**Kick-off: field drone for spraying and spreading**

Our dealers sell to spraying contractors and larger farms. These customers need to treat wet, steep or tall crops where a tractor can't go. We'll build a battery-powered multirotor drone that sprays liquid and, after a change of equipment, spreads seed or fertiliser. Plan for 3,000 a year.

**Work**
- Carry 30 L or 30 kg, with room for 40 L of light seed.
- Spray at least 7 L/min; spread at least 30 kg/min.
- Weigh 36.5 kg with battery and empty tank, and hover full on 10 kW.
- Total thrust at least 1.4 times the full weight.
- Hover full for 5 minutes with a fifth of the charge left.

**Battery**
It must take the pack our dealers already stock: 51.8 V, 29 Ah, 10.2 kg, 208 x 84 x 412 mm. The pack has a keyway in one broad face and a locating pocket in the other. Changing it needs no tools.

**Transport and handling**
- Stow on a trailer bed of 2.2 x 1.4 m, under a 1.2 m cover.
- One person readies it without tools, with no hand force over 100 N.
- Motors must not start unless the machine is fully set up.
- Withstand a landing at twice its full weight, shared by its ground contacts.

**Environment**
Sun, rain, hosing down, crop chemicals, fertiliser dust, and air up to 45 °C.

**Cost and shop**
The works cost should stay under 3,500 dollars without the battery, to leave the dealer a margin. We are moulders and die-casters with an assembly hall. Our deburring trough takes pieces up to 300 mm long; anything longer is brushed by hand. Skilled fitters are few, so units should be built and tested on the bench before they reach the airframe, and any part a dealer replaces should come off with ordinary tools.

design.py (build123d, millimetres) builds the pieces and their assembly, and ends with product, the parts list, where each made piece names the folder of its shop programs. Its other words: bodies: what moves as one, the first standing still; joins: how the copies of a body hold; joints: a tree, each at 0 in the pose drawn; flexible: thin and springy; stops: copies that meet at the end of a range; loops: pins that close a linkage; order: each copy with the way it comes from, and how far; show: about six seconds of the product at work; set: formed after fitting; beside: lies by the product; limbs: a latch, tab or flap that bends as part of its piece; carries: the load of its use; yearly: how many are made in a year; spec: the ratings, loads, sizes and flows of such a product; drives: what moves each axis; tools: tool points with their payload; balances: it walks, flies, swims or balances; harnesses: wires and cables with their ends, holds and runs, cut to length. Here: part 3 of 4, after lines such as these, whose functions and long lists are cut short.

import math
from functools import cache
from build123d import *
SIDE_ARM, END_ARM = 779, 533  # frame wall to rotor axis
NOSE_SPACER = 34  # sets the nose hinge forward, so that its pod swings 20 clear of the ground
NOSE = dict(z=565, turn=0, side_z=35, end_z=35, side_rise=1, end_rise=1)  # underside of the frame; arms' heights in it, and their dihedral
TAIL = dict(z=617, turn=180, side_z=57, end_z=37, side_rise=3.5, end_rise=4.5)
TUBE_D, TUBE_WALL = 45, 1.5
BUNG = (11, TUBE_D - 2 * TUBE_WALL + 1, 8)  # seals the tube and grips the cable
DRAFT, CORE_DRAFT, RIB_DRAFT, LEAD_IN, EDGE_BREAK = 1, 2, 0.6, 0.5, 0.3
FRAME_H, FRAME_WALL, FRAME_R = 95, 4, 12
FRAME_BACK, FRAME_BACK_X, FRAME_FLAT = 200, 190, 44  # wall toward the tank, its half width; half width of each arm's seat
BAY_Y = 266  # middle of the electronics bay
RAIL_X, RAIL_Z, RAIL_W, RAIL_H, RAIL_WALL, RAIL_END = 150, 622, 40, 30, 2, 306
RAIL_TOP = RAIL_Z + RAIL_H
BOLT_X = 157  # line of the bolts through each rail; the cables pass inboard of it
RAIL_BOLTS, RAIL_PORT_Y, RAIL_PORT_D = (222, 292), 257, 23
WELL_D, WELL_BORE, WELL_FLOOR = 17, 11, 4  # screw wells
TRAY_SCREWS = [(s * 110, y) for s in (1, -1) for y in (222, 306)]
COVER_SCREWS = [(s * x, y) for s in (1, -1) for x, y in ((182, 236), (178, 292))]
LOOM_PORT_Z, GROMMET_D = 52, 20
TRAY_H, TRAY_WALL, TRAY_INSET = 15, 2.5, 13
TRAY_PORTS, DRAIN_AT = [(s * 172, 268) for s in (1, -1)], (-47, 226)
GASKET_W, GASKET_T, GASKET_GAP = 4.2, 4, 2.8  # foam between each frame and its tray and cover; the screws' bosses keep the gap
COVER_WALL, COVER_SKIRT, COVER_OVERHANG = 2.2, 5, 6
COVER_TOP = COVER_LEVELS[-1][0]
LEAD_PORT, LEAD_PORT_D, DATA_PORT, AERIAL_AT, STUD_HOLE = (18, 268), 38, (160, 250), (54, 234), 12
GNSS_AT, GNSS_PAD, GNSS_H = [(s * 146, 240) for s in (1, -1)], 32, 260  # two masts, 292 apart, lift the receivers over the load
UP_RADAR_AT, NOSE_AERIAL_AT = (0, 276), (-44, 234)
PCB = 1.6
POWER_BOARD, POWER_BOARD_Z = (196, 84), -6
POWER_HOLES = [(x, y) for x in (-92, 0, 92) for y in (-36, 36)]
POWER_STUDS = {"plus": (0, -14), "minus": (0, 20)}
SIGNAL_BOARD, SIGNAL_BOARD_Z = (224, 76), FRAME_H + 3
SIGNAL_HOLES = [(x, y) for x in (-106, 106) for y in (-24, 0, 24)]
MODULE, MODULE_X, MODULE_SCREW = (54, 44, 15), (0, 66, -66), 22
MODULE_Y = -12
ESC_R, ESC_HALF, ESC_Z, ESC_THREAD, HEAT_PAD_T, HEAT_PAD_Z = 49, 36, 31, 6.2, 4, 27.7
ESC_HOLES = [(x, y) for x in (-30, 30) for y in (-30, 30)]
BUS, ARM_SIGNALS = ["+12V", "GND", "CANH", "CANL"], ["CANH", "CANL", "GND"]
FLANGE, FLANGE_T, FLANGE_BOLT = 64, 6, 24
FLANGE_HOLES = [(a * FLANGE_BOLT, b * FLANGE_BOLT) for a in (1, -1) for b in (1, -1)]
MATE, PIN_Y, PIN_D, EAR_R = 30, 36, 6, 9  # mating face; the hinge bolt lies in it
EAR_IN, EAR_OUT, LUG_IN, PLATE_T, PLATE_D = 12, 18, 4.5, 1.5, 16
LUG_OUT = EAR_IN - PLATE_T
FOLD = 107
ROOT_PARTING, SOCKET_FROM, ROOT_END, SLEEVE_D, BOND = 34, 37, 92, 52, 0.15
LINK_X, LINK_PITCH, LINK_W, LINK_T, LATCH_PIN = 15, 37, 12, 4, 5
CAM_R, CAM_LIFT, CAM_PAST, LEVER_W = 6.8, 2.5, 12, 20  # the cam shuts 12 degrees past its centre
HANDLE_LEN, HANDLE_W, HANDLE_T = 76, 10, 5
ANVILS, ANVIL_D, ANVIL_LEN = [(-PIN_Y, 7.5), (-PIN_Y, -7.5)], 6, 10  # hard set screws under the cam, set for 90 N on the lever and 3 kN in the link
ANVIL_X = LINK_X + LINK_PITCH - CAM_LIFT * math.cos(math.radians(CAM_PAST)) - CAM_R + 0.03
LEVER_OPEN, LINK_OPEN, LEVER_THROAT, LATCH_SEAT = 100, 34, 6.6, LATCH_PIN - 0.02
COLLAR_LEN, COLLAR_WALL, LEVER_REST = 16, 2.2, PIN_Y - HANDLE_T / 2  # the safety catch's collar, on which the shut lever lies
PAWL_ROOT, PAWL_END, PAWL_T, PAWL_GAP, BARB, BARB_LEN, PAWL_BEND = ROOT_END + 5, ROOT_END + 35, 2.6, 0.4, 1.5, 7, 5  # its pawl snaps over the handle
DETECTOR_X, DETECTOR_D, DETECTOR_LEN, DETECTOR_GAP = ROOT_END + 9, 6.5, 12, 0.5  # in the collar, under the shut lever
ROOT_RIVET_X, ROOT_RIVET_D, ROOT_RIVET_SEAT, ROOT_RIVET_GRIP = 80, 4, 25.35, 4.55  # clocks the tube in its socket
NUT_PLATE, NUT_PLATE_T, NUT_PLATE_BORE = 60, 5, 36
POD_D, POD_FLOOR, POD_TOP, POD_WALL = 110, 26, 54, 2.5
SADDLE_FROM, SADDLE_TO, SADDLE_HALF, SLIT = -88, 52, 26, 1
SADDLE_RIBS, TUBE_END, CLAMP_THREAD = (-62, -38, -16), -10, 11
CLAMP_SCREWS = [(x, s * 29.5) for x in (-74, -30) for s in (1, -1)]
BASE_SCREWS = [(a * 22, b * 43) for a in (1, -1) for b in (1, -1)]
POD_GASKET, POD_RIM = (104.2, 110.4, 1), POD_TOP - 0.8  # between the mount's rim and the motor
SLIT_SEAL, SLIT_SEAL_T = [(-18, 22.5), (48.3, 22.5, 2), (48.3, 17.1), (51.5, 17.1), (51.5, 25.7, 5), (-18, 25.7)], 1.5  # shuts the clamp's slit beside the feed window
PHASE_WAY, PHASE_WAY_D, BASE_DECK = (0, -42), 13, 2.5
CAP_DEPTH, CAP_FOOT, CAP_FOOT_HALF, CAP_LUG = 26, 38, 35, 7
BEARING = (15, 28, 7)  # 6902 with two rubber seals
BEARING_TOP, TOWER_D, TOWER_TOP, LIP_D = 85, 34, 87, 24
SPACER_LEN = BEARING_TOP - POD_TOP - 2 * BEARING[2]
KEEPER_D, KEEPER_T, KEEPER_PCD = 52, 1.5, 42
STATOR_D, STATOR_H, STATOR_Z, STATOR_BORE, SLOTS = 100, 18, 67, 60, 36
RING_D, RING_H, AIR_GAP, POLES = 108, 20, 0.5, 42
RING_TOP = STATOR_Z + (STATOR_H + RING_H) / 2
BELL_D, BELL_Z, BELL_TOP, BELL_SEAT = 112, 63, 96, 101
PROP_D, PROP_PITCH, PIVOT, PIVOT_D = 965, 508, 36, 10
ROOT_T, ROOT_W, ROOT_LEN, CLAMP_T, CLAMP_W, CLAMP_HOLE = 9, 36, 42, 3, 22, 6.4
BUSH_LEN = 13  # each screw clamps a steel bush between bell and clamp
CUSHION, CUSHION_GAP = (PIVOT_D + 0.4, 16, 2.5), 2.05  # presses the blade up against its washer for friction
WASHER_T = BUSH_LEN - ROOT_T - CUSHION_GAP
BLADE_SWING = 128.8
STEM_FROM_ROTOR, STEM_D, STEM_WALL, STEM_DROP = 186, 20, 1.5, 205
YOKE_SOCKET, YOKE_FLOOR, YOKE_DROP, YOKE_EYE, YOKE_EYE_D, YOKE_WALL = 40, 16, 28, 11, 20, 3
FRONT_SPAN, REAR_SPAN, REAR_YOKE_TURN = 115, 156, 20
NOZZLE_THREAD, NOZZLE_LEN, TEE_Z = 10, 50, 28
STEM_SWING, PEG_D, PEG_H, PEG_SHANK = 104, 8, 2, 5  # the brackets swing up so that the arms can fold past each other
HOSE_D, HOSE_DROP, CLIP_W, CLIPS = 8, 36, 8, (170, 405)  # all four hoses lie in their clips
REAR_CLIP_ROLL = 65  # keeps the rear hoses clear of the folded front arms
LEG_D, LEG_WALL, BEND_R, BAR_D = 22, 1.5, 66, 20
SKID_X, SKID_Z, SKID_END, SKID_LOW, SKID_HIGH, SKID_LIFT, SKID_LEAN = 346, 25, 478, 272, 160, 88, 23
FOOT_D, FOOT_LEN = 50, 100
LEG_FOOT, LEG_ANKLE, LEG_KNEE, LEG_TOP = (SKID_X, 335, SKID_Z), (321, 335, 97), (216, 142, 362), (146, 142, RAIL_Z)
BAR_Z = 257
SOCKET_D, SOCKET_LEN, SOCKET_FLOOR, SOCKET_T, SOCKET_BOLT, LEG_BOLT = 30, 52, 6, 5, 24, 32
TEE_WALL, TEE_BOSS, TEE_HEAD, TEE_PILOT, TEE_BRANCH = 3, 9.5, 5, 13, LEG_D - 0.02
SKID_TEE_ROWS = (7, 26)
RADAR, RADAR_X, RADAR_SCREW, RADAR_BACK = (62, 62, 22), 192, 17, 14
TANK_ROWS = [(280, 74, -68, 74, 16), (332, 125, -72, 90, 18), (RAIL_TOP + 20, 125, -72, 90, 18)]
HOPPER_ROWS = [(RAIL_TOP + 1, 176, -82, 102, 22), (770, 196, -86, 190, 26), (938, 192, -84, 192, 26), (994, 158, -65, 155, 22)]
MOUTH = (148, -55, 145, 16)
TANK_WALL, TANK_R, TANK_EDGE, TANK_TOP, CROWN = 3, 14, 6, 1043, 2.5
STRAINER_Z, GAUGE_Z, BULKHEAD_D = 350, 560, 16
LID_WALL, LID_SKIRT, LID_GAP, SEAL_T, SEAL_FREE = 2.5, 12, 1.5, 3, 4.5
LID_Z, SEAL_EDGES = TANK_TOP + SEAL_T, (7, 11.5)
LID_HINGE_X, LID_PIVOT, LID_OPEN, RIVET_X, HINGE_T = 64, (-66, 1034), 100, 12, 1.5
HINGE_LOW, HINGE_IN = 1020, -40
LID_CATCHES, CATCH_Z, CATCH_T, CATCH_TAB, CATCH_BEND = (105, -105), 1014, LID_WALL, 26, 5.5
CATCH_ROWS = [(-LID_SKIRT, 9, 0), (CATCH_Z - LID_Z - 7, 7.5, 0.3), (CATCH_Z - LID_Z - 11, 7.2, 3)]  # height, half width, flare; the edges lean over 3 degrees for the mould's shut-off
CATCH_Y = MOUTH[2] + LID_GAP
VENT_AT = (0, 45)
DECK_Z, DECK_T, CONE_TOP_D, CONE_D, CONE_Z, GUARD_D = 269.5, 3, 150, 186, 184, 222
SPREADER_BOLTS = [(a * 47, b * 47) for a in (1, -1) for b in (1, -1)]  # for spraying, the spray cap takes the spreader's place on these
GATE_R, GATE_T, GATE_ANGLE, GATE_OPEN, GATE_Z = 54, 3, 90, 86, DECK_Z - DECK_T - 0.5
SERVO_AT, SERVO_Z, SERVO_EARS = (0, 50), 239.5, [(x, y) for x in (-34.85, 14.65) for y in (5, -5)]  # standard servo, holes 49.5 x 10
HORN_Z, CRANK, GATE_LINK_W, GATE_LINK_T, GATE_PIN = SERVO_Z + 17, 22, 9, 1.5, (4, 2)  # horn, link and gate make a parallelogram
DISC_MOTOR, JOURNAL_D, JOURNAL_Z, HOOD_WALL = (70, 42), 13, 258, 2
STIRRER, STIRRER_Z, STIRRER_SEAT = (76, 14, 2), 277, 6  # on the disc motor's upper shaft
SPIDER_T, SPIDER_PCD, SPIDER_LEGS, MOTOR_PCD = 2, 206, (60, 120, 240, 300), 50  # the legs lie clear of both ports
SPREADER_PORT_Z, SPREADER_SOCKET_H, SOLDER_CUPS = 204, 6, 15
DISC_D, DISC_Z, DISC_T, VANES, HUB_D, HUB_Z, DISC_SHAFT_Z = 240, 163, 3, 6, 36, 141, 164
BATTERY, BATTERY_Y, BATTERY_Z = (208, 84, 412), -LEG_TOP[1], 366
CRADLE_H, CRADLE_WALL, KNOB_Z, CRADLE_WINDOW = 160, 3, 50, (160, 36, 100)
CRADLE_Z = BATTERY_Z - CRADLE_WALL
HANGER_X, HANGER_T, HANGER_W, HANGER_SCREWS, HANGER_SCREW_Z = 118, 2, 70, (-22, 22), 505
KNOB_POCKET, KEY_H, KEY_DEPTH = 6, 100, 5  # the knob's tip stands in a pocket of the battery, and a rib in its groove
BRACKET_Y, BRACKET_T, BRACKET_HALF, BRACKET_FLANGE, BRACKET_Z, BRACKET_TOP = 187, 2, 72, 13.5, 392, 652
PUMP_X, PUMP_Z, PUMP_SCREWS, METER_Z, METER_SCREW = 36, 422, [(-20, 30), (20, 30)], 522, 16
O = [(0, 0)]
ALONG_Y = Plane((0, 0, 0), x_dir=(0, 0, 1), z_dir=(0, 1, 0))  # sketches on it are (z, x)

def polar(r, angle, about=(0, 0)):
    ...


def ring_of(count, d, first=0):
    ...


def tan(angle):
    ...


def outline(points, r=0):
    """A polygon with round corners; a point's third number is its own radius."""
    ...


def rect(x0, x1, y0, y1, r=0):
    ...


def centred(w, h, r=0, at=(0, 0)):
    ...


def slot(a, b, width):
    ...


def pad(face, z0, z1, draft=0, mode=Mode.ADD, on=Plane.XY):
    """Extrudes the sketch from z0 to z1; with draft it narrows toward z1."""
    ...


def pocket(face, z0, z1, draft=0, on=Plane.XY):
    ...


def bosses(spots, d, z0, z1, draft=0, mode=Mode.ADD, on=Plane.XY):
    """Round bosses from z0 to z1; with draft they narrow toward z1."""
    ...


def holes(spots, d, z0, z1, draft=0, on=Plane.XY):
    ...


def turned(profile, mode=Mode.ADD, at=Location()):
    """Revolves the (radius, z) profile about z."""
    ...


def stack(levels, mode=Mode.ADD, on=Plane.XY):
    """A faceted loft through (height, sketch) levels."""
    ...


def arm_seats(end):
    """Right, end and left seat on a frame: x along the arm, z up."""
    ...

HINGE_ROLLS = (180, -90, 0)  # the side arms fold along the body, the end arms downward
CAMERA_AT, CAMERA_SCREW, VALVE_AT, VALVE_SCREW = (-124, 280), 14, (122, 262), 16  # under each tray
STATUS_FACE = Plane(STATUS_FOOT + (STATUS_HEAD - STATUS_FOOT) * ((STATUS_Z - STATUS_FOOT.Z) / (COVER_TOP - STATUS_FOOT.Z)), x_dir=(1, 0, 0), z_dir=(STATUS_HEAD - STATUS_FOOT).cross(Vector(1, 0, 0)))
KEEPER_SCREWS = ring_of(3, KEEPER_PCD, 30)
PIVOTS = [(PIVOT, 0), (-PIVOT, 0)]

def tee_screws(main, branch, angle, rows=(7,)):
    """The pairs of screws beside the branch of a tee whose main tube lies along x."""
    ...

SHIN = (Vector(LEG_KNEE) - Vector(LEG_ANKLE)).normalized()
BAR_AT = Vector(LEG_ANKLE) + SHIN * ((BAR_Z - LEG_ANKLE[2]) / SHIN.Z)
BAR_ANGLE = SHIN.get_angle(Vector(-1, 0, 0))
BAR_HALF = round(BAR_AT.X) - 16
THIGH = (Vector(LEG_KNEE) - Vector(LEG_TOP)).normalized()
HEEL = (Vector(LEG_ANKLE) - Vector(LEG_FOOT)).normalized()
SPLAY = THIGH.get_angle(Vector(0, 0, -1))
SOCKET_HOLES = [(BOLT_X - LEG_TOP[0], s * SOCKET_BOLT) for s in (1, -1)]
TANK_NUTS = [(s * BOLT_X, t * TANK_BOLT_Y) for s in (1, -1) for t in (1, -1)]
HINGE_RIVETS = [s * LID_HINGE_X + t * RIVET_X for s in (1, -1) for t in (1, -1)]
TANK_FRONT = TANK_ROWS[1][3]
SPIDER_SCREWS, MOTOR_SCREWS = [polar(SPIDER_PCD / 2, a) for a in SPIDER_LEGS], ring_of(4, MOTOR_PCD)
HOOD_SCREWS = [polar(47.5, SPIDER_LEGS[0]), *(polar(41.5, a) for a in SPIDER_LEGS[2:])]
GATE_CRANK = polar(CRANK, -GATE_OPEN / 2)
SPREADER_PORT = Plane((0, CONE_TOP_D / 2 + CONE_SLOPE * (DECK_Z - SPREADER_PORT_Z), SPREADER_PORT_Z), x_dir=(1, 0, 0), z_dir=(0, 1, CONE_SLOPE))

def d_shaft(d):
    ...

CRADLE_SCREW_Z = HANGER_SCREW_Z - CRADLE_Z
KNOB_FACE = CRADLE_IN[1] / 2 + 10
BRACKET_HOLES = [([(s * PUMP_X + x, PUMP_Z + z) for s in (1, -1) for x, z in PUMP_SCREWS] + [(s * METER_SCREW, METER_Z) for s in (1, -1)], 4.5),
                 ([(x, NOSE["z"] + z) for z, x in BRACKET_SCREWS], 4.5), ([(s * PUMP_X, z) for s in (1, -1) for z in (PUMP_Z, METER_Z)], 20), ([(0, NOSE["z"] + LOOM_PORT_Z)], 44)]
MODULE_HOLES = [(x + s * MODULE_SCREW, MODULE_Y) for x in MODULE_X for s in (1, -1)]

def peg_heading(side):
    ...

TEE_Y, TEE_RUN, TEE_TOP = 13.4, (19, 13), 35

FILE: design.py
def make_hose_tee():
    """Stands on z = 0; the run lies along x, the branch along +y."""
    with BuildPart() as tee:
        pad(slot((0, 0), (0, 8), 10), 0, 6)
        bosses([(TEE_RUN[1], 7.5)], 13, -TEE_RUN[0], TEE_RUN[0], on=Plane.YZ)
        bosses([(7.5, 0)], 14.5, TEE_RUN[1] - 7, TEE_TOP, on=ALONG_Y)
        holes([(TEE_RUN[1], 7.5)], 4, -TEE_RUN[0], TEE_RUN[0], on=Plane.YZ)
        holes([(7.5, 0)], 6, TEE_RUN[1] - 3, TEE_TOP, on=ALONG_Y)
        holes(O, 4.4, 0, 6)
    return tee.part


def make_pump():
    with BuildPart() as pump:
        pad(centred(54, 44, 8), 0, 50)
        pad(rect(-26, 26, 10, 37, 4), 0, 7)
        turned([(0, 22), (21, 22), (21, 76, 4), (0, 76)], at=Pos(0, 0, 29) * ALONG_Y.location)
        bosses([(0, 28)], 26, -33, 33, on=Plane.YZ)  # opposed cylinder heads
        bosses([(28, 0)], 17, -22, -32, on=ALONG_Y)
        bosses(O, 14, 0, -14)
        holes([(28, 0)], 7, 4, -32, on=ALONG_Y)
        holes(O, 6, 28, -14)
        holes(PUMP_SCREWS, 4, 0, 7)
    return pump.part


def make_flowmeter():
    inlets = [(s * PUMP_X, 0) for s in (1, -1)]
    with BuildPart() as meter:
        pad(centred(100, 28, 5), 0, 28)
        bosses(inlets, 14, 0, -14)
        bosses([(0, 14)], 14, -60, 60, on=Plane.YZ)
        holes(inlets, 6, -14, 18)
        for s in (1, -1):
            holes([(0, 14)], 5.5, s * PUMP_X, s * 60, on=Plane.YZ)
        holes([(s * METER_SCREW, 0) for s in (1, -1)], 4, 0, 9)
    return meter.part


def make_valve_block():
    with BuildPart() as block:
        pad(centred(52, 30, 4), 0, -20)
        bosses([(-11, s * 13) for s in (1, -1)], 17, 15, 40, on=ALONG_Y)  # the two coils
        bosses([(0, -11)], 14, -36, 36, on=Plane.YZ)
        bosses([(-11, 0)], 14, 0, -26, on=ALONG_Y)
        bosses(O, 12.6, 0, 5)
        holes([(0, -11)], 6, -36, 36, on=Plane.YZ)
        holes([(-11, 0)], 5.5, 0, -26, on=ALONG_Y)
        holes([(s * VALVE_SCREW, 0) for s in (1, -1)], 3, 0, -7)
    return block.part


def make_camera():
    with BuildPart() as camera:
        pad(centred(44, 26, 4), 0, -16)
        bosses([(-8, 0)], 12, 13, 19, 8, on=ALONG_Y)
        bosses([(z, x) for z in (-4.5, -11.5) for x in (13, -13)], 5, 13, 14.5, on=ALONG_Y)  # four lamps
        bosses(O, 12.6, 0, 5)
        holes([(s * CAMERA_SCREW, 0) for s in (1, -1)], 3, 0, -7)
    return camera.part


def make_tank_outlet():
    """Bears on z = 0; the threaded shank points to -z."""
    ports = [(s * PUMP_X, 0) for s in (1, -1)]
    with BuildPart() as outlet:
        bosses(O, 28, 0, 4)
        pad(centred(94, 18, 8), 4, 18)
        bosses(ports, 16, 18, 25)
        bosses(O, BULKHEAD_D, 0, -14)
        holes(O, 10, -14, 15)
        holes([(0, 10)], 8, -PUMP_X - 4, PUMP_X + 4, on=Plane.YZ)
        holes(ports, 7, 10, 25)
    return outlet.part


def make_strainer():
    """Its union nut stands on z = 0; the dip tube runs along +y to just above the tank's floor."""
    bend, foot = [(32, 0)], STRAINER_Z - TANK_ROWS[0][0] - TANK_WALL - 4
    with BuildPart() as strainer:
        turned([(BULKHEAD_D / 2, 0), (12, 0), (12, 12), (10, 14), (10, 42, 3), (0, 42), (0, 39), (6.5, 39), (6.5, 13), (BULKHEAD_D / 2, 13)])
        bosses(bend, 15, 6.5, foot, on=ALONG_Y)
        bosses(bend, 26, foot - 24, foot, on=ALONG_Y)
        holes(bend, 11, 0, foot, on=ALONG_Y)
        holes(bend, 22, foot - 22, foot, on=ALONG_Y)
        pocket(rect(foot - 20, foot - 3, 27, 37), -15, 15, on=Plane.YZ)  # mesh windows
    return strainer.part


def make_level_gauge():
    """Bears on z = 0 from inside the tank; the probe rises along +y."""
    with BuildPart() as gauge:
        bosses(O, 28, 0, -30)
        bosses(O, BULKHEAD_D, 0, 14)
        bosses([(-21, 0)], 10, -170, 340, on=ALONG_Y)
    return gauge.part


def make_radar():
    w, h, deep = RADAR
    posts = [(0, s * RADAR_SCREW) for s in (1, -1)]
    with BuildPart() as radar:
        pad(centred(w, h, 5), -RADAR_BACK, -RADAR_BACK - deep, CORE_DRAFT)
        pad(centred(28, 12), -RADAR_BACK, -BAR_D / 2)
        bosses(posts, 10, -RADAR_BACK, -SLIT)
        bosses([(-RADAR_BACK - deep / 2, 0)], 10, h / 2 - 2, h / 2 + 5, on=ALONG_Y)
        holes(posts, 4, 0, -11)
    return radar.part


def stud_unit(profile):
    with BuildPart() as unit:
        turned([(0, -11), (STUD_HOLE / 2, -11), (STUD_HOLE / 2, 0)] + profile)
    return unit.part


def make_aerial():
    return stud_unit([(11, 0), (11, 22), (7, 34), (6, 96), (10, 102), (10, 128, 5), (0, 128)])


def make_gnss_aerial():
    return stud_unit([(16, 0), (16, 4), (6, 16), (6, GNSS_H - 64), (14, GNSS_H - 56), (13, GNSS_H, 6), (0, GNSS_H)])


def make_status_lamp():
    return stud_unit([(8, 0), (8, 1), (7, 1), (7, 3, 1.8), (0, 3)])


def make_panel_socket():
    with BuildPart() as socket:
        turned([(0, -SOLDER_CUPS), (4.5, -SOLDER_CUPS), (4.5, -11), (6, -11), (6, 0), (9, 0), (9, 4), (6, 4), (6, SPREADER_SOCKET_H), (0, SPREADER_SOCKET_H)])
    return socket.part


def make_upward_radar():
    return stud_unit([(24, 0), (23, 15, 5), (0, 15)])


def make_module():
    with BuildPart() as module:
        pad(centred(*MODULE[:2], 4), 0, MODULE[2], CORE_DRAFT)
        holes([(s * MODULE_SCREW, 0) for s in (1, -1)], 3, 0, 8)
    return module.part


def make_power_terminal():
    with BuildPart() as terminal:
        pad(centred(18, 18, 1), 0, 8)
        bosses(O, 8, 8, 24)
    return terminal.part


PLUG, PLUG_GRIP, PLUG_PITCH, DATA_SOCKET_X = (54, 26, 8), 0.04, 15, -46
BATTERY_TOP = BATTERY_Z + BATTERY[2]


def make_battery():
    w, deep, high = BATTERY
    with BuildPart() as battery:
        stack([(0, centred(w, deep, 7)), (high - 70, centred(w, deep, 7)), (high - 52, centred(w - 34, deep, 7)), (high, centred(w - 36, deep, 7))])
        pocket(centred(*PLUG[:2], 4), high, high - 24)
        for s in (1, -1):
            pocket(centred(60, 22, 8, (0, high - 26)), s * w / 2, s * (w / 2 - 42), on=Plane.YZ)  # finger grips
            pocket(rect(170, 300, s * 28, s * 76, 4), -deep, 2 - deep / 2, on=ALONG_Y)
        pocket(centred(5, 2 * KEY_DEPTH, at=(0, deep / 2)), 0, KEY_H + 5)
        fillet(battery.edges().group_by(Axis.Z)[0], 1.5)
        holes([(KNOB_Z - CRADLE_WALL, 0)], 9, -deep, KNOB_POCKET - deep / 2, on=ALONG_Y)
        bosses([(58, 0)], 16, high, high + 1.5)  # on and off button
    return battery.part


def make_battery_plug():
    with BuildPart() as plug:
        pad(centred(PLUG[0] + PLUG_GRIP, PLUG[1] + PLUG_GRIP, 4 + PLUG_GRIP / 2), -24, PLUG[2])
    return plug.part


def make_battery_knob():
    with BuildPart() as knob:
        bosses(O, 8, -KNOB_POCKET, 14)
        turned([(0, 14), (8, 14), (8, 18), (16, 20), (16, 30, 3), (0, 30)])
        holes(ring_of(6, 38), 11, 14, 30)
    return knob.part


def make_hinge_leaf():
    wall, low = MOUTH[1] - LID_PIVOT[0], HINGE_LOW - LID_PIVOT[1]
    stop = polar(HINGE_T / 2, 180 + LID_OPEN, polar(8, 90 + LID_OPEN))
    with BuildPart() as leaf:
        pad(outline([stop, (stop[0], -5.5), (wall - HINGE_T, -5.5), (wall - HINGE_T, low - 7), (wall, low - 7), (wall, -4), (stop[0] + HINGE_T, -4), (stop[0] + HINGE_T, stop[1])]), -20, 20, on=Plane.YZ)
        for s in (1, -1):
            pad(outline([(-3, -4), (3, -4), (3, 3, 2.9), (-3, 3, 2.9)]), s * 10, s * 20, on=Plane.YZ)
        bosses(O, 3, -10, 10, on=Plane.YZ)
        holes([(low, s * RIVET_X) for s in (1, -1)], 3.1, 0, wall, on=ALONG_Y)
    return leaf.part


def make_hinge_strap():
    top, reach = LID_Z + LID_WALL - LID_PIVOT[1], HINGE_IN - LID_PIVOT[0]
    with BuildPart() as strap:
        bosses(O, 6, -9.9, 9.9, on=Plane.YZ)
        pad(centred(19.8, HINGE_T), 0, top)
        pad(rect(-20, 20, -HINGE_T / 2, reach + 7, 3), top, top + HINGE_T)
        holes(O, 3.1, -10, 10, on=Plane.YZ)
        holes([(s * RIVET_X, reach) for s in (1, -1)], 3.1, top, top + HINGE_T)
    return strap.part


def make_catch_stud():
    with BuildPart() as stud:
        turned([(0, -14), (2.5, -14), (2.5, 0), (3.5, 0), (3.5, 2.1), (3.3, 2.3), (0, 2.3)])
    return stud.part


def make_servo_case():
    with BuildPart() as case:
        pad(rect(-30.3, 10.1, -10, 10, 1.5), -26.7, 10)
        pad(rect(-37.4, 17.2, -10, 10, 1.5), 0, 2.5)
        bosses(O, 13, 10, 11.6)
        holes(SERVO_EARS, 4.4, 0, 2.5)
        holes(O, 6, 3, 11.6)
    return case.part


def make_servo_output():
    """The 25-tooth shaft with its splined aluminium horn."""
    top = HORN_Z - SERVO_Z
    with BuildPart() as output:
        bosses(O, 5.9, 3, 12)
        bosses(O, 11, 12, top)
        pad(slot((0, 0), (CRANK, 0), 5), top - 4, top)
        bosses([(CRANK, 0)], 7, top - 4, top)
        holes([(CRANK, 0)], 3, top - 4, top)
    return output.part


def make_disc_motor():
    r, high = DISC_MOTOR[0] / 2, DISC_MOTOR[1]
    with BuildPart() as case:
        turned([(4.03, -SPIDER_T), (15, -SPIDER_T), (15, 0), (r, 0), (r, high, 3), (4.03, high)])
        holes(MOTOR_SCREWS, 4, 0, 8)
    return case.part


def make_disc_motor_shaft():
    shoulder = STIRRER_Z - CONE_Z
    with BuildPart() as shaft:
        bosses(O, 8, shoulder, -5)
        pad(d_shaft(STIRRER_SEAT), shoulder, shoulder + STIRRER[2] - 0.2)
        bosses(O, 4, shoulder, shoulder + 9)
        pad(d_shaft(8), -5, DISC_SHAFT_Z - CONE_Z)
        holes(O, 4, DISC_SHAFT_Z - CONE_Z, -8)
    return shaft.part


# ======== Fitting: each copy's place, body, joins and step of assembly
PLACES, BODIES, JOINS, JOINTS, STOPS, DRIVES, LIMBS, STEPS = {}, {"frame": []}, [], [], [], [], [], [[]]
UP, DOWN, OUT, FLIP = (0, 0, 1), (0, 0, -1), (1, 0, 0), Rot(X=180)
ACROSS, FORWARD, AFT = Plane.YZ.location, Rot(Z=180) * Rot(X=90), Rot(X=90)  # turn a piece's z to +x, +y and -y


def point(place, *xyz):
    return [round(v, 3) for v in (place * Pos(*xyz)).position]


def direction(place, way):
    return [round(v, 6) for v in (place * Pos(*way)).position - place.position]


def copy_of(piece, place, body="frame"):
    PLACES.setdefault(piece, []).append(place)
    BODIES.setdefault(body, []).append(f"{piece}-{len(PLACES[piece])}")
    return BODIES[body][-1]


def step(names, place, way=UP, travel=40):
    STEPS[-1].append({"put": names, "from": direction(place, way), "travel": travel})


def fit(piece, places, body="frame", way=UP, travel=40, join=None):
    """Puts one copy or several in a step of their own; way is in the piece's frame."""
    several = isinstance(places, list)
    names = [copy_of(piece, place, body) for place in (places if several else [places])]
    step(names, PLACES[piece][-1], way, travel)
    JOINS.extend([name, *join] for name in names if join)
    return names if several else names[0]


def pattern(place, spots, z, turn=Location()):
    return [place * Pos(*spot, z) * turn for spot in spots]


def begin_group():
    STEPS.append([])


def fit_group(name, place, way=UP, travel=60):
    steps = STEPS.pop()
    STEPS[-1].append({"group": name, "steps": steps})
    step(["@" + name], place, way, travel)


def hinge(name, on, moves, place, axis=UP, **more):
    JOINTS.append({"name": name, "type": "hinge", "on": on, "moves": moves, "at": point(place, 0, 0, 0), "axis": direction(place, axis), **more})


def fit_tee(place, halves, sizes, tubes, body="frame"):
    """Closes a split tee round its tubes and screws it shut."""
    sides = [place, place * Rot(Y=180)]
    names = [fit(half, side, body) for half, side in zip(halves, sides)]
    spots = tee_screws(*sizes)
    for side, at in zip(sides, [spots[::2]] * 2 if halves[0] == halves[1] else [spots]):
        fit("Tapping screw 4.2x16", pattern(side, at, TEE_HEAD), body, travel=25)
    JOINS.extend([name, tube, "clamp"] for name in names for tube in tubes)
    return names


WORLD = Location()
ENDS = {name: (end, Pos(0, 0, end["z"]) * Rot(Z=end["turn"])) for name, end in (("Nose", NOSE), ("Tail", TAIL))}
ARM_NAMES = ("front right", "nose", "front left", "rear left", "tail", "rear right")
ARMS = [dict(seat=place * seat, hinge=place * seat * Rot(X=roll) * Pos(spacer, 0, 0), length=length, spacer=spacer, bay=name)
        for name, (end, place) in ENDS.items() for seat, roll, length, spacer in zip(arm_seats(end), HINGE_ROLLS, (SIDE_ARM, END_ARM, SIDE_ARM), (0, NOSE_SPACER * (end is NOSE), 0))]
ARM_TUBES = ("Side arm tube", "Nose arm tube", "Mirrored side arm tube", "Side arm tube", "End arm tube", "Mirrored side arm tube")
BLADE_HEADINGS = (-43, -87, -33, -43, 8, -31)  # each propeller from its arm
HOSE_SIDES = {0: -1, 2: 1, 3: -1, 5: 1}  # the spray arms, and the side of the stem that faces the tank


def fit_frame():
    fit("Tail frame", ENDS["Tail"][1])
    fit("Rail", [Rot(Z=a) * Pos(RAIL_X, 0, RAIL_Z + RAIL_H / 2) for a in (180, 0)], way=(0, 1, 0), travel=130)
    for name in ("Tail", "Nose"):
        end, place = ENDS[name]
        z = RAIL_Z + RAIL_H / 2 - end["z"]
        seals = [copy_of("Rail seal", place * Pos(s * RAIL_X, FRAME_BACK + z * tan(DRAFT), z) * Rot(X=90 - DRAFT)) for s in (1, -1)]
        step(seals, WORLD, (0, 1, 0), 2 * RAIL_END)
        JOINS.extend([seal, name + " frame-1", "glue"] for seal in seals)
    fit("Nose frame", ENDS["Nose"][1], way=(0, 1, 0), travel=130)
    bolts = [(s * BOLT_X, t * y) for s in (1, -1) for t in (1, -1) for y in RAIL_BOLTS]
    fit("Washer M5", pattern(WORLD, bolts, RAIL_TOP + WELL_FLOOR), travel=70)
    fit("Screw M5x45", pattern(WORLD, bolts, RAIL_TOP + WELL_FLOOR + 1), travel=110)
    fit("Locknut M5", pattern(WORLD, bolts, RAIL_Z, FLIP), travel=70)
    for rail, a in (("Rail-1", 180), ("Rail-2", 0)):
        fit("Rail grommet", [Rot(Z=a) * Pos(RAIL_X - RAIL_W / 2, t * RAIL_PORT_Y, RAIL_Z + RAIL_H / 2) * Rot(Y=-90) for t in (1, -1)], travel=20, join=(rail, "snap"))
    wall = ENDS["Nose"][1] * Pos(0, FRAME_BACK + LOOM_PORT_Z * tan(DRAFT), LOOM_PORT_Z) * Rot(X=90 - DRAFT)
    fit("Loom grommet", wall, join=("Nose frame-1", "snap"))
    for arm in ARMS:
        at, wall = arm["hinge"], arm["seat"] * ACROSS
        fit("Arm grommet", wall, join=(arm["bay"] + " frame-1", "snap"))
        if arm["spacer"]:
            fit("Hinge spacer", wall)
        arm["fork"] = fit("Hinge fork", at, way=OUT)
        fit("Nut plate", wall * Pos(0, 0, -FRAME_WALL - NUT_PLATE_T), way=DOWN, travel=6)
        fit("Screw M5x50" if arm["spacer"] else "Screw M5x16", pattern(at * ACROSS, FLANGE_HOLES, FLANGE_T), travel=60)


RADARS = [Pos(RADAR_X, -BAR_AT.Y, BAR_Z) * FORWARD, Pos(RADAR_X, BAR_AT.Y, BAR_Z) * AFT, Pos(-RADAR_X, BAR_AT.Y, BAR_Z) * Rot(Z=180)]  # aft, ahead, terrain
PLATE = Pos(0, BRACKET_Y - BRACKET_T, 0) * AFT  # the pump bracket's face toward the tank
LEGS = {}

def fit_landing_gear():
    fit("Battery hanger", Pos(0, BATTERY_Y, 0), travel=220)
    fit("Pump bracket", Pos(0, BRACKET_Y - BRACKET_T, 0), way=(0, -1, 0))
    fit("Tapping screw 4.2x13", pattern(PLATE, BRACKET_HOLES[1][0], 0))
    for s, t in ((1, 1), (1, -1), (-1, -1), (-1, 1)):
        side = Rot(Z=90 - 90 * s)
        top = side * Pos(LEG_TOP[0], s * t * LEG_TOP[1], RAIL_Z)
        socket = top * Rot(Y=-SPLAY)
        fit("Leg socket", socket, way=DOWN)
        fit("Screw M5x45", pattern(top, SOCKET_HOLES, -SOCKET_T, FLIP), travel=90)
        for spot in SOCKET_HOLES:
            fit("Locknut M5", top * Pos(*spot, RAIL_H + HANGER_T * (t < 0)))
        LEGS[s, t] = fit("Leg A" if s == t else "Leg B", side, way=tuple(THIGH), travel=60)
        fit("Screw M4x40", socket * Rot(Z=90 + 90 * s * t) * Pos(0, SOCKET_D / 2, -LEG_BOLT) * FORWARD, travel=50)
        fit("Locknut M4", socket * Rot(Z=90 + 90 * s * t) * Pos(0, -SOCKET_D / 2, -LEG_BOLT) * AFT, travel=15)
    for s in (1, -1):
        place = Rot(Z=90 - 90 * s) * Pos(SKID_X, 0, SKID_Z) * Rot(Y=-SKID_LEAN)
        skid = fit("Skid", place, way=DOWN)
        for t, end in ((1, FORWARD), (-1, AFT)):
            heel = Vector(s * HEEL.X, 0, HEEL.Z)
            tee = Plane((s * SKID_X, t * LEG_FOOT[1], SKID_Z), x_dir=(0, 1, 0), z_dir=Vector(0, 1, 0).cross(heel)).location
            fit_tee(tee, ("Skid tee", "Skid tee"), (LEG_D, TEE_BRANCH, 90, SKID_TEE_ROWS), (skid, LEGS[s, t]))
            fit("Foot", place * Pos(0, t * (SKID_END - FOOT_LEN + 6), 0) * end, travel=110, join=(skid, "press"))  # stretched on
    for t in (-1, 1):
        bar = fit("Crossbar", Plane((-BAR_HALF, t * BAR_AT.Y, BAR_Z), x_dir=(0, t * SHIN.Z, -SHIN.Y), z_dir=OUT).location, way=OUT)
        for s in (1, -1):
            shin = Vector(s * SHIN.X, t * SHIN.Y, SHIN.Z)
            tee = Plane((s * BAR_AT.X, t * BAR_AT.Y, BAR_Z), x_dir=shin, z_dir=shin.cross(Vector(-s, 0, 0))).location
            fit_tee(tee, ("Bar tee cap", "Bar tee"), (LEG_D, BAR_D, BAR_ANGLE), (bar, LEGS[s, t]))
        for place in RADARS[:1] if t < 0 else RADARS[1:]:
            fit("Radar", place, way=DOWN)
            fit("Radar clamp", place, join=(bar, "clamp"))
            fit("Screw M4x12", pattern(place, [(0, RADAR_SCREW), (0, -RADAR_SCREW)], 4), travel=40)


def fit_trays():
    for name, (_, place) in ENDS.items():
        begin_group()
        tray = fit("Belly tray", place)
        fit("Tray gasket", place * Pos(0, 0, -GASKET_GAP), join=(tray, "glue"))
        fit("Drain valve", place * Pos(*DRAIN_AT, -TRAY_H) * FLIP, join=(tray, "snap"))
        for spot in TRAY_PORTS:
            used = place.position.Z == NOSE["z"] or spot[0] < 0
            fit("Tray grommet" if used else "Blind grommet", place * Pos(*spot, -TRAY_H) * FLIP, join=(tray, "snap"))
        for piece, spot, pitch in (("Camera", CAMERA_AT, CAMERA_SCREW), ("Valve block", VALVE_AT, VALVE_SCREW)):
            under = place * Pos(*spot, -TRAY_H)
            fit(piece, under, way=DOWN)
            fit("Screw M3x8", pattern(under, [(pitch, 0), (-pitch, 0)], TRAY_WALL))
        deck = place * Pos(0, BAY_Y, POWER_BOARD_Z)
        board = fit("Power board", deck)
        fit("Power terminal", pattern(deck, POWER_STUDS.values(), PCB), join=(board, "solder"))  # by its 25 pins, which aren't drawn
        fit("Tapping screw 2.9x8", pattern(deck, POWER_HOLES, PCB))
        fit_group(name + " tray", place, DOWN, 40)
        fit("Tapping screw 4.2x13", pattern(place, TRAY_SCREWS, WELL_FLOOR), travel=110)
    for lugs, (_, place) in enumerate(ENDS.values(), 1):  # each stud bears one cable lug in the nose, two in the tail
        fit("Locknut M8", pattern(place * Pos(0, BAY_Y, POWER_BOARD_Z), POWER_STUDS.values(), PCB + 8 + 2 * lugs), travel=110)


def fit_motor(name, arm, pod, spin):
    """The outrunner is built aside and screwed onto its mount."""
    body, rotor, turning = name + " arm", name + " rotor", pod * Rot(Z=BLADE_HEADINGS[ARMS.index(arm)])
    begin_group()
    base = fit("Motor base", pod, body)
    fit("Phase grommet", pod * Pos(*PHASE_WAY, POD_TOP + BASE_DECK), body, join=(base, "snap"))
    inner = []
    for z in (BEARING_TOP - BEARING[2], POD_TOP):
        rings = [copy_of("Bearing outer ring", pod * Pos(0, 0, z), body), copy_of("Bearing inner ring", pod * Pos(0, 0, z), rotor)]
        step(rings, pod, DOWN)
        JOINS.append([rings[0], base, "press"])
        inner.append(rings[1])
        if z > POD_TOP:
            fit("Bearing spacer", pod * Pos(0, 0, z - SPACER_LEN), body, DOWN)
    fit("Bearing keeper", pod * Pos(0, 0, POD_TOP - KEEPER_T), body, DOWN)
    fit("Screw M3x8", pattern(pod, KEEPER_SCREWS, POD_TOP - KEEPER_T, FLIP), body)
    arm["stator"] = fit("Stator", pod * Pos(0, 0, STATOR_Z), body, join=(base, "glue"))
    begin_group()
    bell = fit("Motor bell", turning, rotor)
    ring = fit("Magnet ring", turning * Pos(0, 0, RING_TOP - RING_H), rotor, DOWN, join=(bell, "glue"))
    shaft = fit("Motor shaft", turning, rotor, travel=60, join=(bell, "press"))
    fit_group(name + " bell", pod)
    JOINS.extend([bearing, shaft, "glue"] for bearing in inner)
    fit("Circlip", pod * Pos(0, 0, POD_TOP - 1.05), rotor, DOWN, join=(shaft, "snap"))
    fit_group(name + " motor", pod)
    fit("Screw M4x35", pattern(pod, BASE_SCREWS, POD_FLOOR, FLIP), body, travel=70)
    hinge(rotor, body, rotor, pod * Pos(0, 0, STATOR_Z), (0, 0, spin))
    DRIVES.append({"joint": rotor, "by": [arm["stator"], ring], "rated": 5.6, "peak": 7.4, "speed": 3990 * 6, "brake": False})
    arm.update(turning=turning, shaft=shaft, bell=bell)


def fit_propeller(name, arm, spin):
    rotor, top = name + " rotor", BELL_SEAT + BUSH_LEN
    fit("Blade bush", pattern(arm["turning"], PIVOTS, BELL_SEAT), rotor)
    cushions = fit("Blade cushion", pattern(arm["turning"], PIVOTS, BELL_SEAT), rotor, join=(arm["bell"], "glue"))
    for k, cushion in enumerate(cushions):
        body, pivot = f"{name} blade {k + 1}", arm["turning"] * Rot(Z=180 * k) * Pos(PIVOT, 0, BELL_SEAT + CUSHION_GAP + ROOT_T / 2)
        one = fit("Blade CCW" if spin > 0 else "Blade CW", pivot, body)
        hinge(body, rotor, body, pivot, range=[-BLADE_SWING, BLADE_SWING], holds_by=[cushion, one])
        STOPS.extend({"joint": body, "at": s * BLADE_SWING, "between": [one, arm["shaft"]]} for s in (1, -1))
    fit("Blade washer", pattern(arm["turning"], PIVOTS, top - WASHER_T), rotor)
    fit("Blade clamp", arm["turning"] * Pos(0, 0, top), rotor)
    fit("Screw M6x25", pattern(arm["turning"], PIVOTS, top + CLAMP_T), rotor)


def fit_latch(name, arm, root, anvil):
    at, link, lever = arm["hinge"], name + " link", name + " lever"
    first, second = at * Pos(LINK_X, -PIN_Y, 0), at * Pos(LINK_X + LINK_PITCH, -PIN_Y, 0)
    bar = fit("Latch link", first * Pos(0, 0, -LINK_T / 2), link)
    STEPS[-1][-1] = {"put": [bar], "path": [direction(at, (26, 0, 0)), direction(at, (0, -30, 0))]}
    fit("Latch pin", first * Pos(0, 0, -LEVER_W / 2), travel=20, join=(arm["fork"], "press"))
    handle = fit("Latch lever", second, lever, (1, -1, 0))
    fit("Latch pin", second * Pos(0, 0, -LEVER_W / 2), lever, travel=20, join=(handle, "press"))
    hinge(link, "frame", link, first, DOWN, range=[0, LINK_OPEN], after={lever: LEVER_OPEN}, holds_by="hand")
    hinge(lever, link, lever, second, DOWN, range=[0, LEVER_OPEN], after={name + " pawl": PAWL_BEND}, holds_by=[handle, anvil])
    STOPS.extend([{"joint": lever, "at": LEVER_OPEN, "between": [handle, bar]}, {"joint": lever, "at": 0, "between": [handle, arm["catch"]]}, {"joint": link, "at": 0, "between": [bar, root]}])
    LIMBS.append({"name": name + " pawl", "of": arm["catch"], "box": [[PAWL_ROOT + 0.1, -50, 0], [PAWL_END + 1, -LEVER_REST - 0.1, 12]],
                  "at": point(at, PAWL_ROOT, -PIN_Y, (HANDLE_W + PAWL_T) / 2 + PAWL_GAP), "axis": direction(at, (0, -1, 0)), "range": [0, PAWL_BEND]})
    return handle


def fit_spray_bracket(name, arm, side):
    body, rear = name + " stem", arm["bay"] == "Tail"
    top, span = arm["seat"] * Pos(arm["length"] - STEM_FROM_ROTOR, 0, 0), REAR_SPAN if rear else FRONT_SPAN
    low = top * Pos(0, 0, -STEM_DROP) * Rot(Z=side * REAR_YOKE_TURN * rear)
    stem = fit("Nozzle stem", top * Pos(0, 0, YOKE_FLOOR - STEM_DROP) * Rot(Z=180 * (rear == (side > 0))), body, DOWN)
    halves = fit_tee(top * Rot(X=-90), ("Stem clamp", "Stem clamp"), (TUBE_D, STEM_D, 90), (stem,), body)
    fit("Rear yoke" if rear else "Front yoke", low, body, DOWN)
    arm["tee"] = low * Pos(0, side * TEE_Y, TEE_Z) * (FORWARD if side > 0 else AFT)
    arm["tee name"] = fit("Hose tee", arm["tee"], body)
    fit("Tapping screw 4.2x16", arm["tee"] * Pos(0, 0, 6), body)
    arm["nozzles"] = [low * Rot(Z=a + 90 + 90 * side) * Pos(span, 0, -YOKE_DROP) for a in (0, 180)]
    arm["nozzle names"] = fit("Nozzle body", arm["nozzles"], body, DOWN)
    fit("Nozzle nut", [place * Pos(0, 0, YOKE_EYE) * Rot(Z=30) for place in arm["nozzles"]], body)
    arm["nozzle caps"] = fit("Nozzle cap", [place * Pos(0, 0, -NOZZLE_LEN) for place in arm["nozzles"]], body, DOWN)
    hinge(body, name + " arm", body, top, (-side, 0, 0), range=[0, STEM_SWING], after=propeller_at(ARMS.index(arm), 0), holds_by=[halves[0], arm["tube"]])
    STOPS.extend({"joint": body, "at": angle, "between": [halves[side < 0], arm["peg"]]} for angle in (0, STEM_SWING))


def propeller_at(k, angle):
    return {ARM_NAMES[k] + " rotor": (-1) ** k * (angle - BLADE_HEADINGS[k])}


def before_folding(k):
    """What is moved first. A rear arm folds over its front arm with the bracket swung up; the front arm follows."""
    name = ARM_NAMES[k]
    first = {name + " pawl": PAWL_BEND, name + " lever": LEVER_OPEN, name + " link": LINK_OPEN}
    if k not in HOSE_SIDES:
        return {**propeller_at(k, 90), name + " blade 1": 86, name + " blade 2": -86, **first}
    if k > 2:
        return {**propeller_at(k, 0), **propeller_at(5 - k, 59 * HOSE_SIDES[5 - k]), name + " stem": STEM_SWING, **first}
    return {**before_folding(5 - k), ARM_NAMES[5 - k] + " fold": FOLD, **propeller_at(k, 16 * HOSE_SIDES[k]), **first}


def fit_pod(name, arm, spin):
    """Mount, speed controller, lamp and motor are built, wired and run on the bench, and clamped onto the arm as one."""
    body, pod = name + " arm", arm["pod"]
    lamp = pod * Pos(SADDLE_TO, 0, 0) * ACROSS
    begin_group()
    mount = fit("Motor mount", pod, body, join=(arm["tube"], "clamp"))
    fit("Heat pad", pod * Pos(0, 0, HEAT_PAD_Z), body)
    arm["esc"] = fit("Speed controller", pod * Pos(0, 0, ESC_Z), body)
    fit("Screw M3x6", pattern(pod, ESC_HOLES, ESC_Z + PCB), body)
    begin_group()
    lens = fit(arm["bay"] + " lamp lens", lamp, body, join=(mount, "glue"))
    arm["led"] = fit("Lamp LED", lamp, body, DOWN, join=(lens, "glue"))
    fit_group(name + " lamp", lamp)
    fit("Pod gasket", pod * Pos(0, 0, POD_RIM), body, join=(mount, "glue"))
    fit_motor(name, arm, pod, spin)
    fit("Slit seal", [pod * turn * Pos(0, 0, -SLIT_SEAL_T / 2) for turn in (FLIP, WORLD)], body, DOWN, join=(mount, "glue"))
    fit_group(name + " pod", pod)
    fit("Clamp cap", pod, body, DOWN, join=(arm["tube"], "clamp"))
    fit("Screw M4x16", pattern(pod, CLAMP_SCREWS, -CAP_LUG, FLIP), body)


def fit_arms():
    for k, (name, arm) in enumerate(zip(ARM_NAMES, ARMS)):
        body, at, spin = name + " arm", arm["hinge"], (-1) ** k
        pod = arm["pod"] = arm["seat"] * Pos(arm["length"], 0, 0)
        pin = at * Pos(MATE, PIN_Y, 0)
        begin_group()
        root = fit("Arm root", at, body)
        anvil, _ = fit("Set screw M6x10", pattern(at * ACROSS, ANVILS, ANVIL_X - ANVIL_LEN, FLIP), body, travel=20)
        fit_group(name + " root", at, OUT, 40)
        fit("Friction plate", [pin * Pos(0, 0, z) for z in (LUG_OUT, -EAR_IN)], way=(0, 1, 0), travel=25)
        upper = pin * (FLIP if direction(pin, UP)[2] < -0.5 else WORLD)
        fit("Hinge bolt", upper * Pos(0, 0, EAR_OUT), travel=50)
        fit("Locknut M5", upper * Pos(0, 0, -EAR_OUT) * FLIP, travel=15)
        arm["tube"] = fit(ARM_TUBES[k], arm["seat"] * ACROSS * Pos(0, 0, arm["spacer"] + SOCKET_FROM), body, travel=70, join=(root, "glue"))
        fit("Blind rivet", at * Pos(ROOT_RIVET_X, -ROOT_RIVET_SEAT, 0) * AFT, body, travel=20, join=(arm["tube"], "stake"))
        arm["catch"] = fit("Safety catch", at, body, OUT, arm["length"], (arm["tube"], "glue"))
        arm["detector"] = fit("Arm detector", at * Pos(DETECTOR_X, DETECTOR_GAP - LEVER_REST, 0) * AFT, body, join=(arm["catch"], "glue"))
        if k in HOSE_SIDES:
            arm["clip seats"] = [arm["seat"] * Pos(x, 0, 0) * Rot(X=roll) for x, roll in zip(CLIPS, (HOSE_SIDES[k] * REAR_CLIP_ROLL * (k > 2), 0))]
            arm["clips"] = [fit("Hose clip", seat * ACROSS, body, travel=arm["length"], join=(arm["tube"], "press")) for seat in arm["clip seats"]]  # stretched on
            arm["peg"] = fit("Stem peg", arm["seat"] * Rot(X=peg_heading(HOSE_SIDES[k])) * Pos(arm["length"] - STEM_FROM_ROTOR, TUBE_D / 2, 0) * FORWARD, body, join=(arm["tube"], "glue"))
        arm["bung"] = fit("Cable bung", pod * Pos(TUBE_END - BUNG[2], 0, 0) * ACROSS, body, join=(arm["tube"], "press"))
        fit_pod(name, arm, spin)
        handle = fit_latch(name, arm, root, anvil)
        if k in HOSE_SIDES:
            fit_spray_bracket(name, arm, HOSE_SIDES[k])
        hinge(name + " fold", "frame", body, pin, range=[0, FOLD], after=before_folding(k), holds_by=[handle, anvil])
        STOPS.extend({"joint": name + " fold", "at": angle, "between": [root, arm["fork"]]} for angle in (0, FOLD))


OUTLET, GAUGE = Pos(0, TANK_FRONT, STRAINER_Z) * FORWARD, Pos(0, TANK_FRONT - TANK_WALL, GAUGE_Z) * FORWARD


def fit_tank():
    fit("Pump", pattern(PLATE, [(PUMP_X, PUMP_Z), (-PUMP_X, PUMP_Z)], 0))
    fit("Flowmeter", PLATE * Pos(0, METER_Z, 0))
    fit("Screw M4x8", pattern(PLATE, BRACKET_HOLES[0][0], -BRACKET_T, FLIP), travel=20)
    begin_group()
    tank = fit("Tank", WORLD)
    fit("Rivet nut", pattern(WORLD, TANK_NUTS, HOPPER_ROWS[0][0], FLIP) + pattern(WORLD, SPREADER_BOLTS, TANK_ROWS[0][0], FLIP), join=(tank, "crimp"))
    fit("Rivet nut", [Pos(x, MOUTH[2], CATCH_Z) * FORWARD for x in LID_CATCHES], join=(tank, "crimp"))
    fit("Tank outlet", OUTLET)
    fit("Strainer", OUTLET * Pos(0, 0, -TANK_WALL) * FLIP)
    STEPS[-1][-1] = {"put": ["Strainer-1"], "path": [[0, -30, 0], [0, 0, 750]]}
    fit("Level gauge", GAUGE)
    STEPS[-1][-1] = {"put": ["Level gauge-1"], "path": [[0, -30, 0], [0, 0, 700]]}
    fit("Gauge nut", GAUGE * Pos(0, 0, TANK_WALL))
    fit_group("tank", WORLD, travel=500)
    fit("Screw M5x45", pattern(WORLD, TANK_NUTS, RAIL_Z, FLIP), travel=50)
    begin_group()
    lid = fit("Lid", Pos(0, 0, LID_Z), "lid")
    fit("Lid seal", Pos(0, 0, LID_Z - SEAL_FREE), "lid", DOWN, join=(lid, "glue"))
    fit("Breather valve", Pos(*VENT_AT, LID_Z + LID_WALL), "lid", join=(lid, "snap"))
    fit_group("lid", WORLD)
    for s in (1, -1):
        pivot = Pos(s * LID_HINGE_X, *LID_PIVOT)
        step([copy_of("Hinge leaf", pivot), copy_of("Hinge strap", pivot, "lid")], pivot, (0, -1, 1))
    fit("Rivet 3x4.5", [Pos(x, MOUTH[1] - HINGE_T, HINGE_LOW) * AFT for x in HINGE_RIVETS], travel=20)
    fit("Rivet 3x4", [Pos(x, HINGE_IN, LID_Z + LID_WALL + HINGE_T) for x in HINGE_RIVETS], "lid", travel=20)
    stud, _ = fit("Catch stud", [Pos(x, MOUTH[2] + 1, CATCH_Z) * FORWARD for x in LID_CATCHES], travel=20)
    catches = dict(zip(("right lid catch", "left lid catch"), LID_CATCHES))
    LIMBS.extend({"name": name, "of": lid, "box": [[x - 10, MOUTH[2], CATCH_ROWS[-1][0] - 3], [x + 10, MOUTH[2] + CATCH_TAB + 3, -LID_SKIRT - 0.1]],
                  "at": [x, CATCH_Y + CATCH_T / 2, LID_Z - LID_SKIRT], "axis": [1, 0, 0], "range": [0, CATCH_BEND]} for name, x in catches.items())
    hinge("lid", "frame", "lid", Pos(0, *LID_PIVOT), OUT, range=[0, LID_OPEN], after=dict.fromkeys(catches, CATCH_BEND), holds_by=[lid, stud])
    STOPS.append({"joint": "lid", "at": LID_OPEN, "between": ["Hinge strap-1", "Hinge leaf-1"]})


def fit_spreader():
    seat = Pos(*SERVO_AT, SERVO_Z)
    pin = Pos(*SERVO_AT, HORN_Z) * Pos(*GATE_CRANK)
    begin_group()
    housing = fit("Spreader housing", WORLD)
    fit("Outlet gasket", Pos(0, 0, DECK_Z), travel=50, join=(housing, "glue"))
    fit("Spreader socket", SPREADER_PORT.location)
    fit("Aerial nut", SPREADER_PORT.location * Pos(0, 0, -3.6) * FLIP)
    begin_group()
    fit("Motor spider", Pos(0, 0, CONE_Z - SPIDER_T))
    motor = [copy_of("Disc motor", Pos(0, 0, CONE_Z)), copy_of("Disc motor shaft", Pos(0, 0, CONE_Z), "disc")]
    step(motor, WORLD)
    fit("Screw M4x8", pattern(WORLD, MOTOR_SCREWS, CONE_Z - SPIDER_T, FLIP))
    fit("Motor hood", WORLD, travel=110)
    fit("Tapping screw 2.9x9.5", pattern(WORLD, HOOD_SCREWS, CONE_Z - SPIDER_T, FLIP))
    servo = [copy_of("Servo case", seat), copy_of("Servo output", seat * Rot(Z=-GATE_OPEN / 2), "servo horn")]
    step(servo, WORLD)
    fit("Tapping screw 3.5x9.5", pattern(seat, SERVO_EARS, 2.5))
    begin_group()
    fit("Gate", WORLD, "gate")
    fit("Gate link", Pos(*GATE_CRANK, HORN_Z + 0.05), "gate link", DOWN)
    fit("Link screw", Pos(*GATE_CRANK, HORN_Z) * FLIP, "gate")
    fit_group("gate with link", WORLD)
    fit("Link screw", pin * Pos(0, 0, GATE_PIN[1]), "servo horn")
    fit_group("disc drive", WORLD, DOWN, 110)
    fit("Tapping screw 3.5x9.5", pattern(WORLD, SPIDER_SCREWS, CONE_Z - SPIDER_T, FLIP))
    fit("Stirrer", Pos(0, 0, STIRRER_Z), "disc")
    fit("Locknut M4", Pos(0, 0, STIRRER_Z + STIRRER[2]), "disc")
    fit_group("spreader", WORLD, DOWN)
    fit("Screw M5x25", pattern(WORLD, SPREADER_BOLTS, DECK_Z - DECK_T, FLIP), travel=110)
    fit("Spreader disc", WORLD, "disc", DOWN)
    fit("Screw M4x12", Pos(0, 0, DISC_SHAFT_Z - 3) * FLIP, "disc")
    hinge("gate servo", "frame", "servo horn", seat * Pos(0, 0, 7), range=[0, GATE_OPEN])
    hinge("gate link", "servo horn", "gate link", pin * Pos(0, 0, 1))
    hinge("gate", "frame", "gate", Pos(0, 0, GATE_Z - GATE_T))
    hinge("disc", "frame", "disc", Pos(0, 0, CONE_Z), DOWN)
    DRIVES.extend([{"joint": "gate servo", "by": servo, "rated": 0.65, "peak": 2, "speed": 370}, {"joint": "disc", "by": motor, "rated": 0.8, "peak": 1.5, "speed": 1000 * 6}])


def lay_out_spray_cap():
    """The change part for spraying lies by the aircraft while the spreader is on"""
    place = Pos(SKID_X + 70, SKID_END + 90, DECK_T + 8 - DECK_Z)
    cap = fit("Spray cap", place)
    return [cap, fit("Outlet gasket", place * Pos(0, 0, DECK_Z), join=(cap, "glue"))]


SIGNAL_DECK = ENDS["Nose"][1] * Pos(0, BAY_Y, SIGNAL_BOARD_Z)
NOSE_TOP, TAIL_TOP = (place * Pos(0, 0, FRAME_H) for _, place in ENDS.values())
DATA_GROMMET = TAIL_TOP * Pos(*DATA_PORT, 30) * Rot(Y=2)


def fit_covers():
    begin_group()
    fit("Signal board", SIGNAL_DECK)
    for piece, x in zip(("Flight controller", "Spray controller", "Video link"), MODULE_X):
        fit(piece, SIGNAL_DECK * Pos(x, MODULE_Y, PCB))
    fit("Screw M3x8", pattern(SIGNAL_DECK, MODULE_HOLES, 0, FLIP))
    fit_group("avionics", WORLD)
    fit("Tapping screw 2.9x9.5", pattern(SIGNAL_DECK, SIGNAL_HOLES, PCB))
    nose = [*(("GNSS aerial", Pos(*spot, GNSS_PAD)) for spot in GNSS_AT), ("Upward radar", Pos(*UP_RADAR_AT, COVER_TOP)), ("Radio aerial", Pos(*NOSE_AERIAL_AT, COVER_TOP))]
    for name, top, units in (("Nose", NOSE_TOP, nose), ("Tail", TAIL_TOP, [("Status lamp", STATUS_FACE.location), ("Radio aerial", Pos(*AERIAL_AT, COVER_TOP))])):
        fit("Cover gasket", top, join=(name + " frame-1", "glue"))
        begin_group()
        shell = fit(name + " cover", top)
        for piece, place in units:
            fit(piece, top * place)
            fit("Aerial nut", top * place * Pos(0, 0, -COVER_WALL) * FLIP, travel=70)
        if name == "Tail":
            fit("Lead grommet", top * Pos(*LEAD_PORT, COVER_TOP), join=(shell, "snap"))
            fit("Data grommet", DATA_GROMMET, join=(shell, "snap"))
        fit_group(name + " hood", top, travel=40)
        fit("Tapping screw 3.5x9.5", pattern(top, COVER_SCREWS, COVER_WALL), travel=50)


def fit_battery():
    cradle, knob = Pos(0, BATTERY_Y, CRADLE_Z), Pos(0, BATTERY_Y, CRADLE_Z + KNOB_Z) * AFT
    fit("Battery cradle", cradle, way=(0, -1, 0), travel=120)
    fit("Knob insert", knob * Pos(0, 0, KNOB_FACE), join=("Battery cradle-1", "press"))  # knurled and set with heat
    for a in (0, 180):
        fit("Tapping screw 4.2x13", pattern(cradle * Rot(Z=a) * ACROSS, [(y, CRADLE_SCREW_Z) for y in HANGER_SCREWS], HANGER_X + HANGER_T), travel=15)
    fit("Battery", Pos(0, BATTERY_Y, BATTERY_Z), travel=450)
    fit("Battery knob", knob * Pos(0, 0, BATTERY[1] / 2))
    fit("Battery plug", Pos(0, BATTERY_Y, BATTERY_TOP), join=("Battery-1", "press"))  # plugged by hand and held by its sprung contacts


fit_frame()
fit_landing_gear()
fit_trays()
fit_arms()
fit_tank()
fit_spreader()
fit_covers()
for number, arm_name in enumerate(ARM_NAMES):
    fit_propeller(arm_name, ARMS[number], (-1) ** number)
fit_battery()
SPRAY_CAP = lay_out_spray_cap()


# ======== Wiring and hoses
# VBAT 51.8 V, 192 A in hover: battery with its switch and fuse > tail power board > power link > nose power board; each board feeds three speed controllers, 32 A each.
# Each speed controller measures its phase currents and limits them; the flight controller keeps the sum under the plug's 250 A but for gusts of seconds.
# VAUX 51.8 V, fused 6.3 A on the nose board, on two contacts to the signal board: pumps 1 A each (fused 2 A each) or the spreader, 2.5 A (fused 4 A).
# +12V, 4 A on each power board, behind its own 2 A fuse. Nose, 3.2 A: camera, valves, detectors, radars, modules, flowmeter, gauge. Tail, 1.6 A: camera, valves, detectors, radar, lamp.
# VFLIGHT 0.7 A, by diodes from both 12 V rails: flight controller and GNSS receivers. No motor hangs on a 12 V rail.
# SERVO 6 V, 2 A, made from the spreader's supply by the spray controller, which commands disc motor, gate, pumps and valves, and reads flowmeter and gauge.
# CAN joins the flight controller to speed controllers, battery, radars, GNSS, radio and status lamp. Each speed controller drives its motor without sensors and feeds its lamp.
# LOCK1 to LOCK3 of each bay tell that an arm's lever lies shut under its pawl; the motors don't start without all six.
HARNESSES = []
BACK, AHEAD, ASTERN = (-1, 0, 0), (0, 1, 0), (0, -1, 0)
COLOURS = {"VBAT": "red", "VAUX": "orange", "+12V": "red", "SERVO": "red", "GND": "black", "CANH": "yellow", "CANL": "green"}
BOARDS = {"Nose": "Power board-1", "Tail": "Power board-2"}
NOSE_BAY, TAIL_BAY = (place for _, place in ENDS.values())


def plug_on(board, ref, **more):
    return {"board": board, "ref": ref, "keyed": "printed sleeve", **more}


def pads(board, ref, out):
    return {"board": board, "ref": ref, "out": out}


def wire_end(on, by, place, at, out, row=None, **more):
    return {"on": on, "by": by, "at": point(place, *at), "out": direction(place, out), **({"row": direction(place, row)} if row else {}), **more}


def hold(place, at, along, **how):
    return {"at": point(place, *at), "along": direction(place, along), **how}


def via(place, *spots):
    return [point(place, *spot) for spot in spots]


def leads(nets, start, end, first=1, size="AWG26", amps=0.4):
    return [[net, f"{start}.{first + k}", f"{end}.{k + 1}", f"{size} silicone {COLOURS.get(net, 'white')}", amps] for k, net in enumerate(nets)]


def harness(name, after, ends, runs, **contents):
    HARNESSES.append({"name": name, "after": after, "ends": ends, "runs": runs, **contents})


def twisted(*way):
    return {"via": list(way), "cover": "twisted"}


def pigtail(name, after, plug, unit, nets, *way):
    harness(name, after, {"a": plug, "b": unit}, [twisted("a", *way, "b")], wires=leads(nets, "a", "b"))


def bus_cable(d):
    return [{"kind": "4x0.2 screened cable", "d": d, "from": "a", "to": "b", "cores": [[net, str(k), str(k), COLOURS[net], 0.4] for k, net in enumerate(BUS, 1)]}]


def hose(name, after, d, start, end, way, **more):
    ends = {key: wire_end(on, "fitting", *mouth) for key, (on, *mouth) in (("a", start), ("b", end))}
    harness(name, after, ends, [["a", *way, "b"]], cables=[{"kind": f"clear PU hose {d}x{d - 2}", "d": d, "from": "a", "to": "b"}], **more)
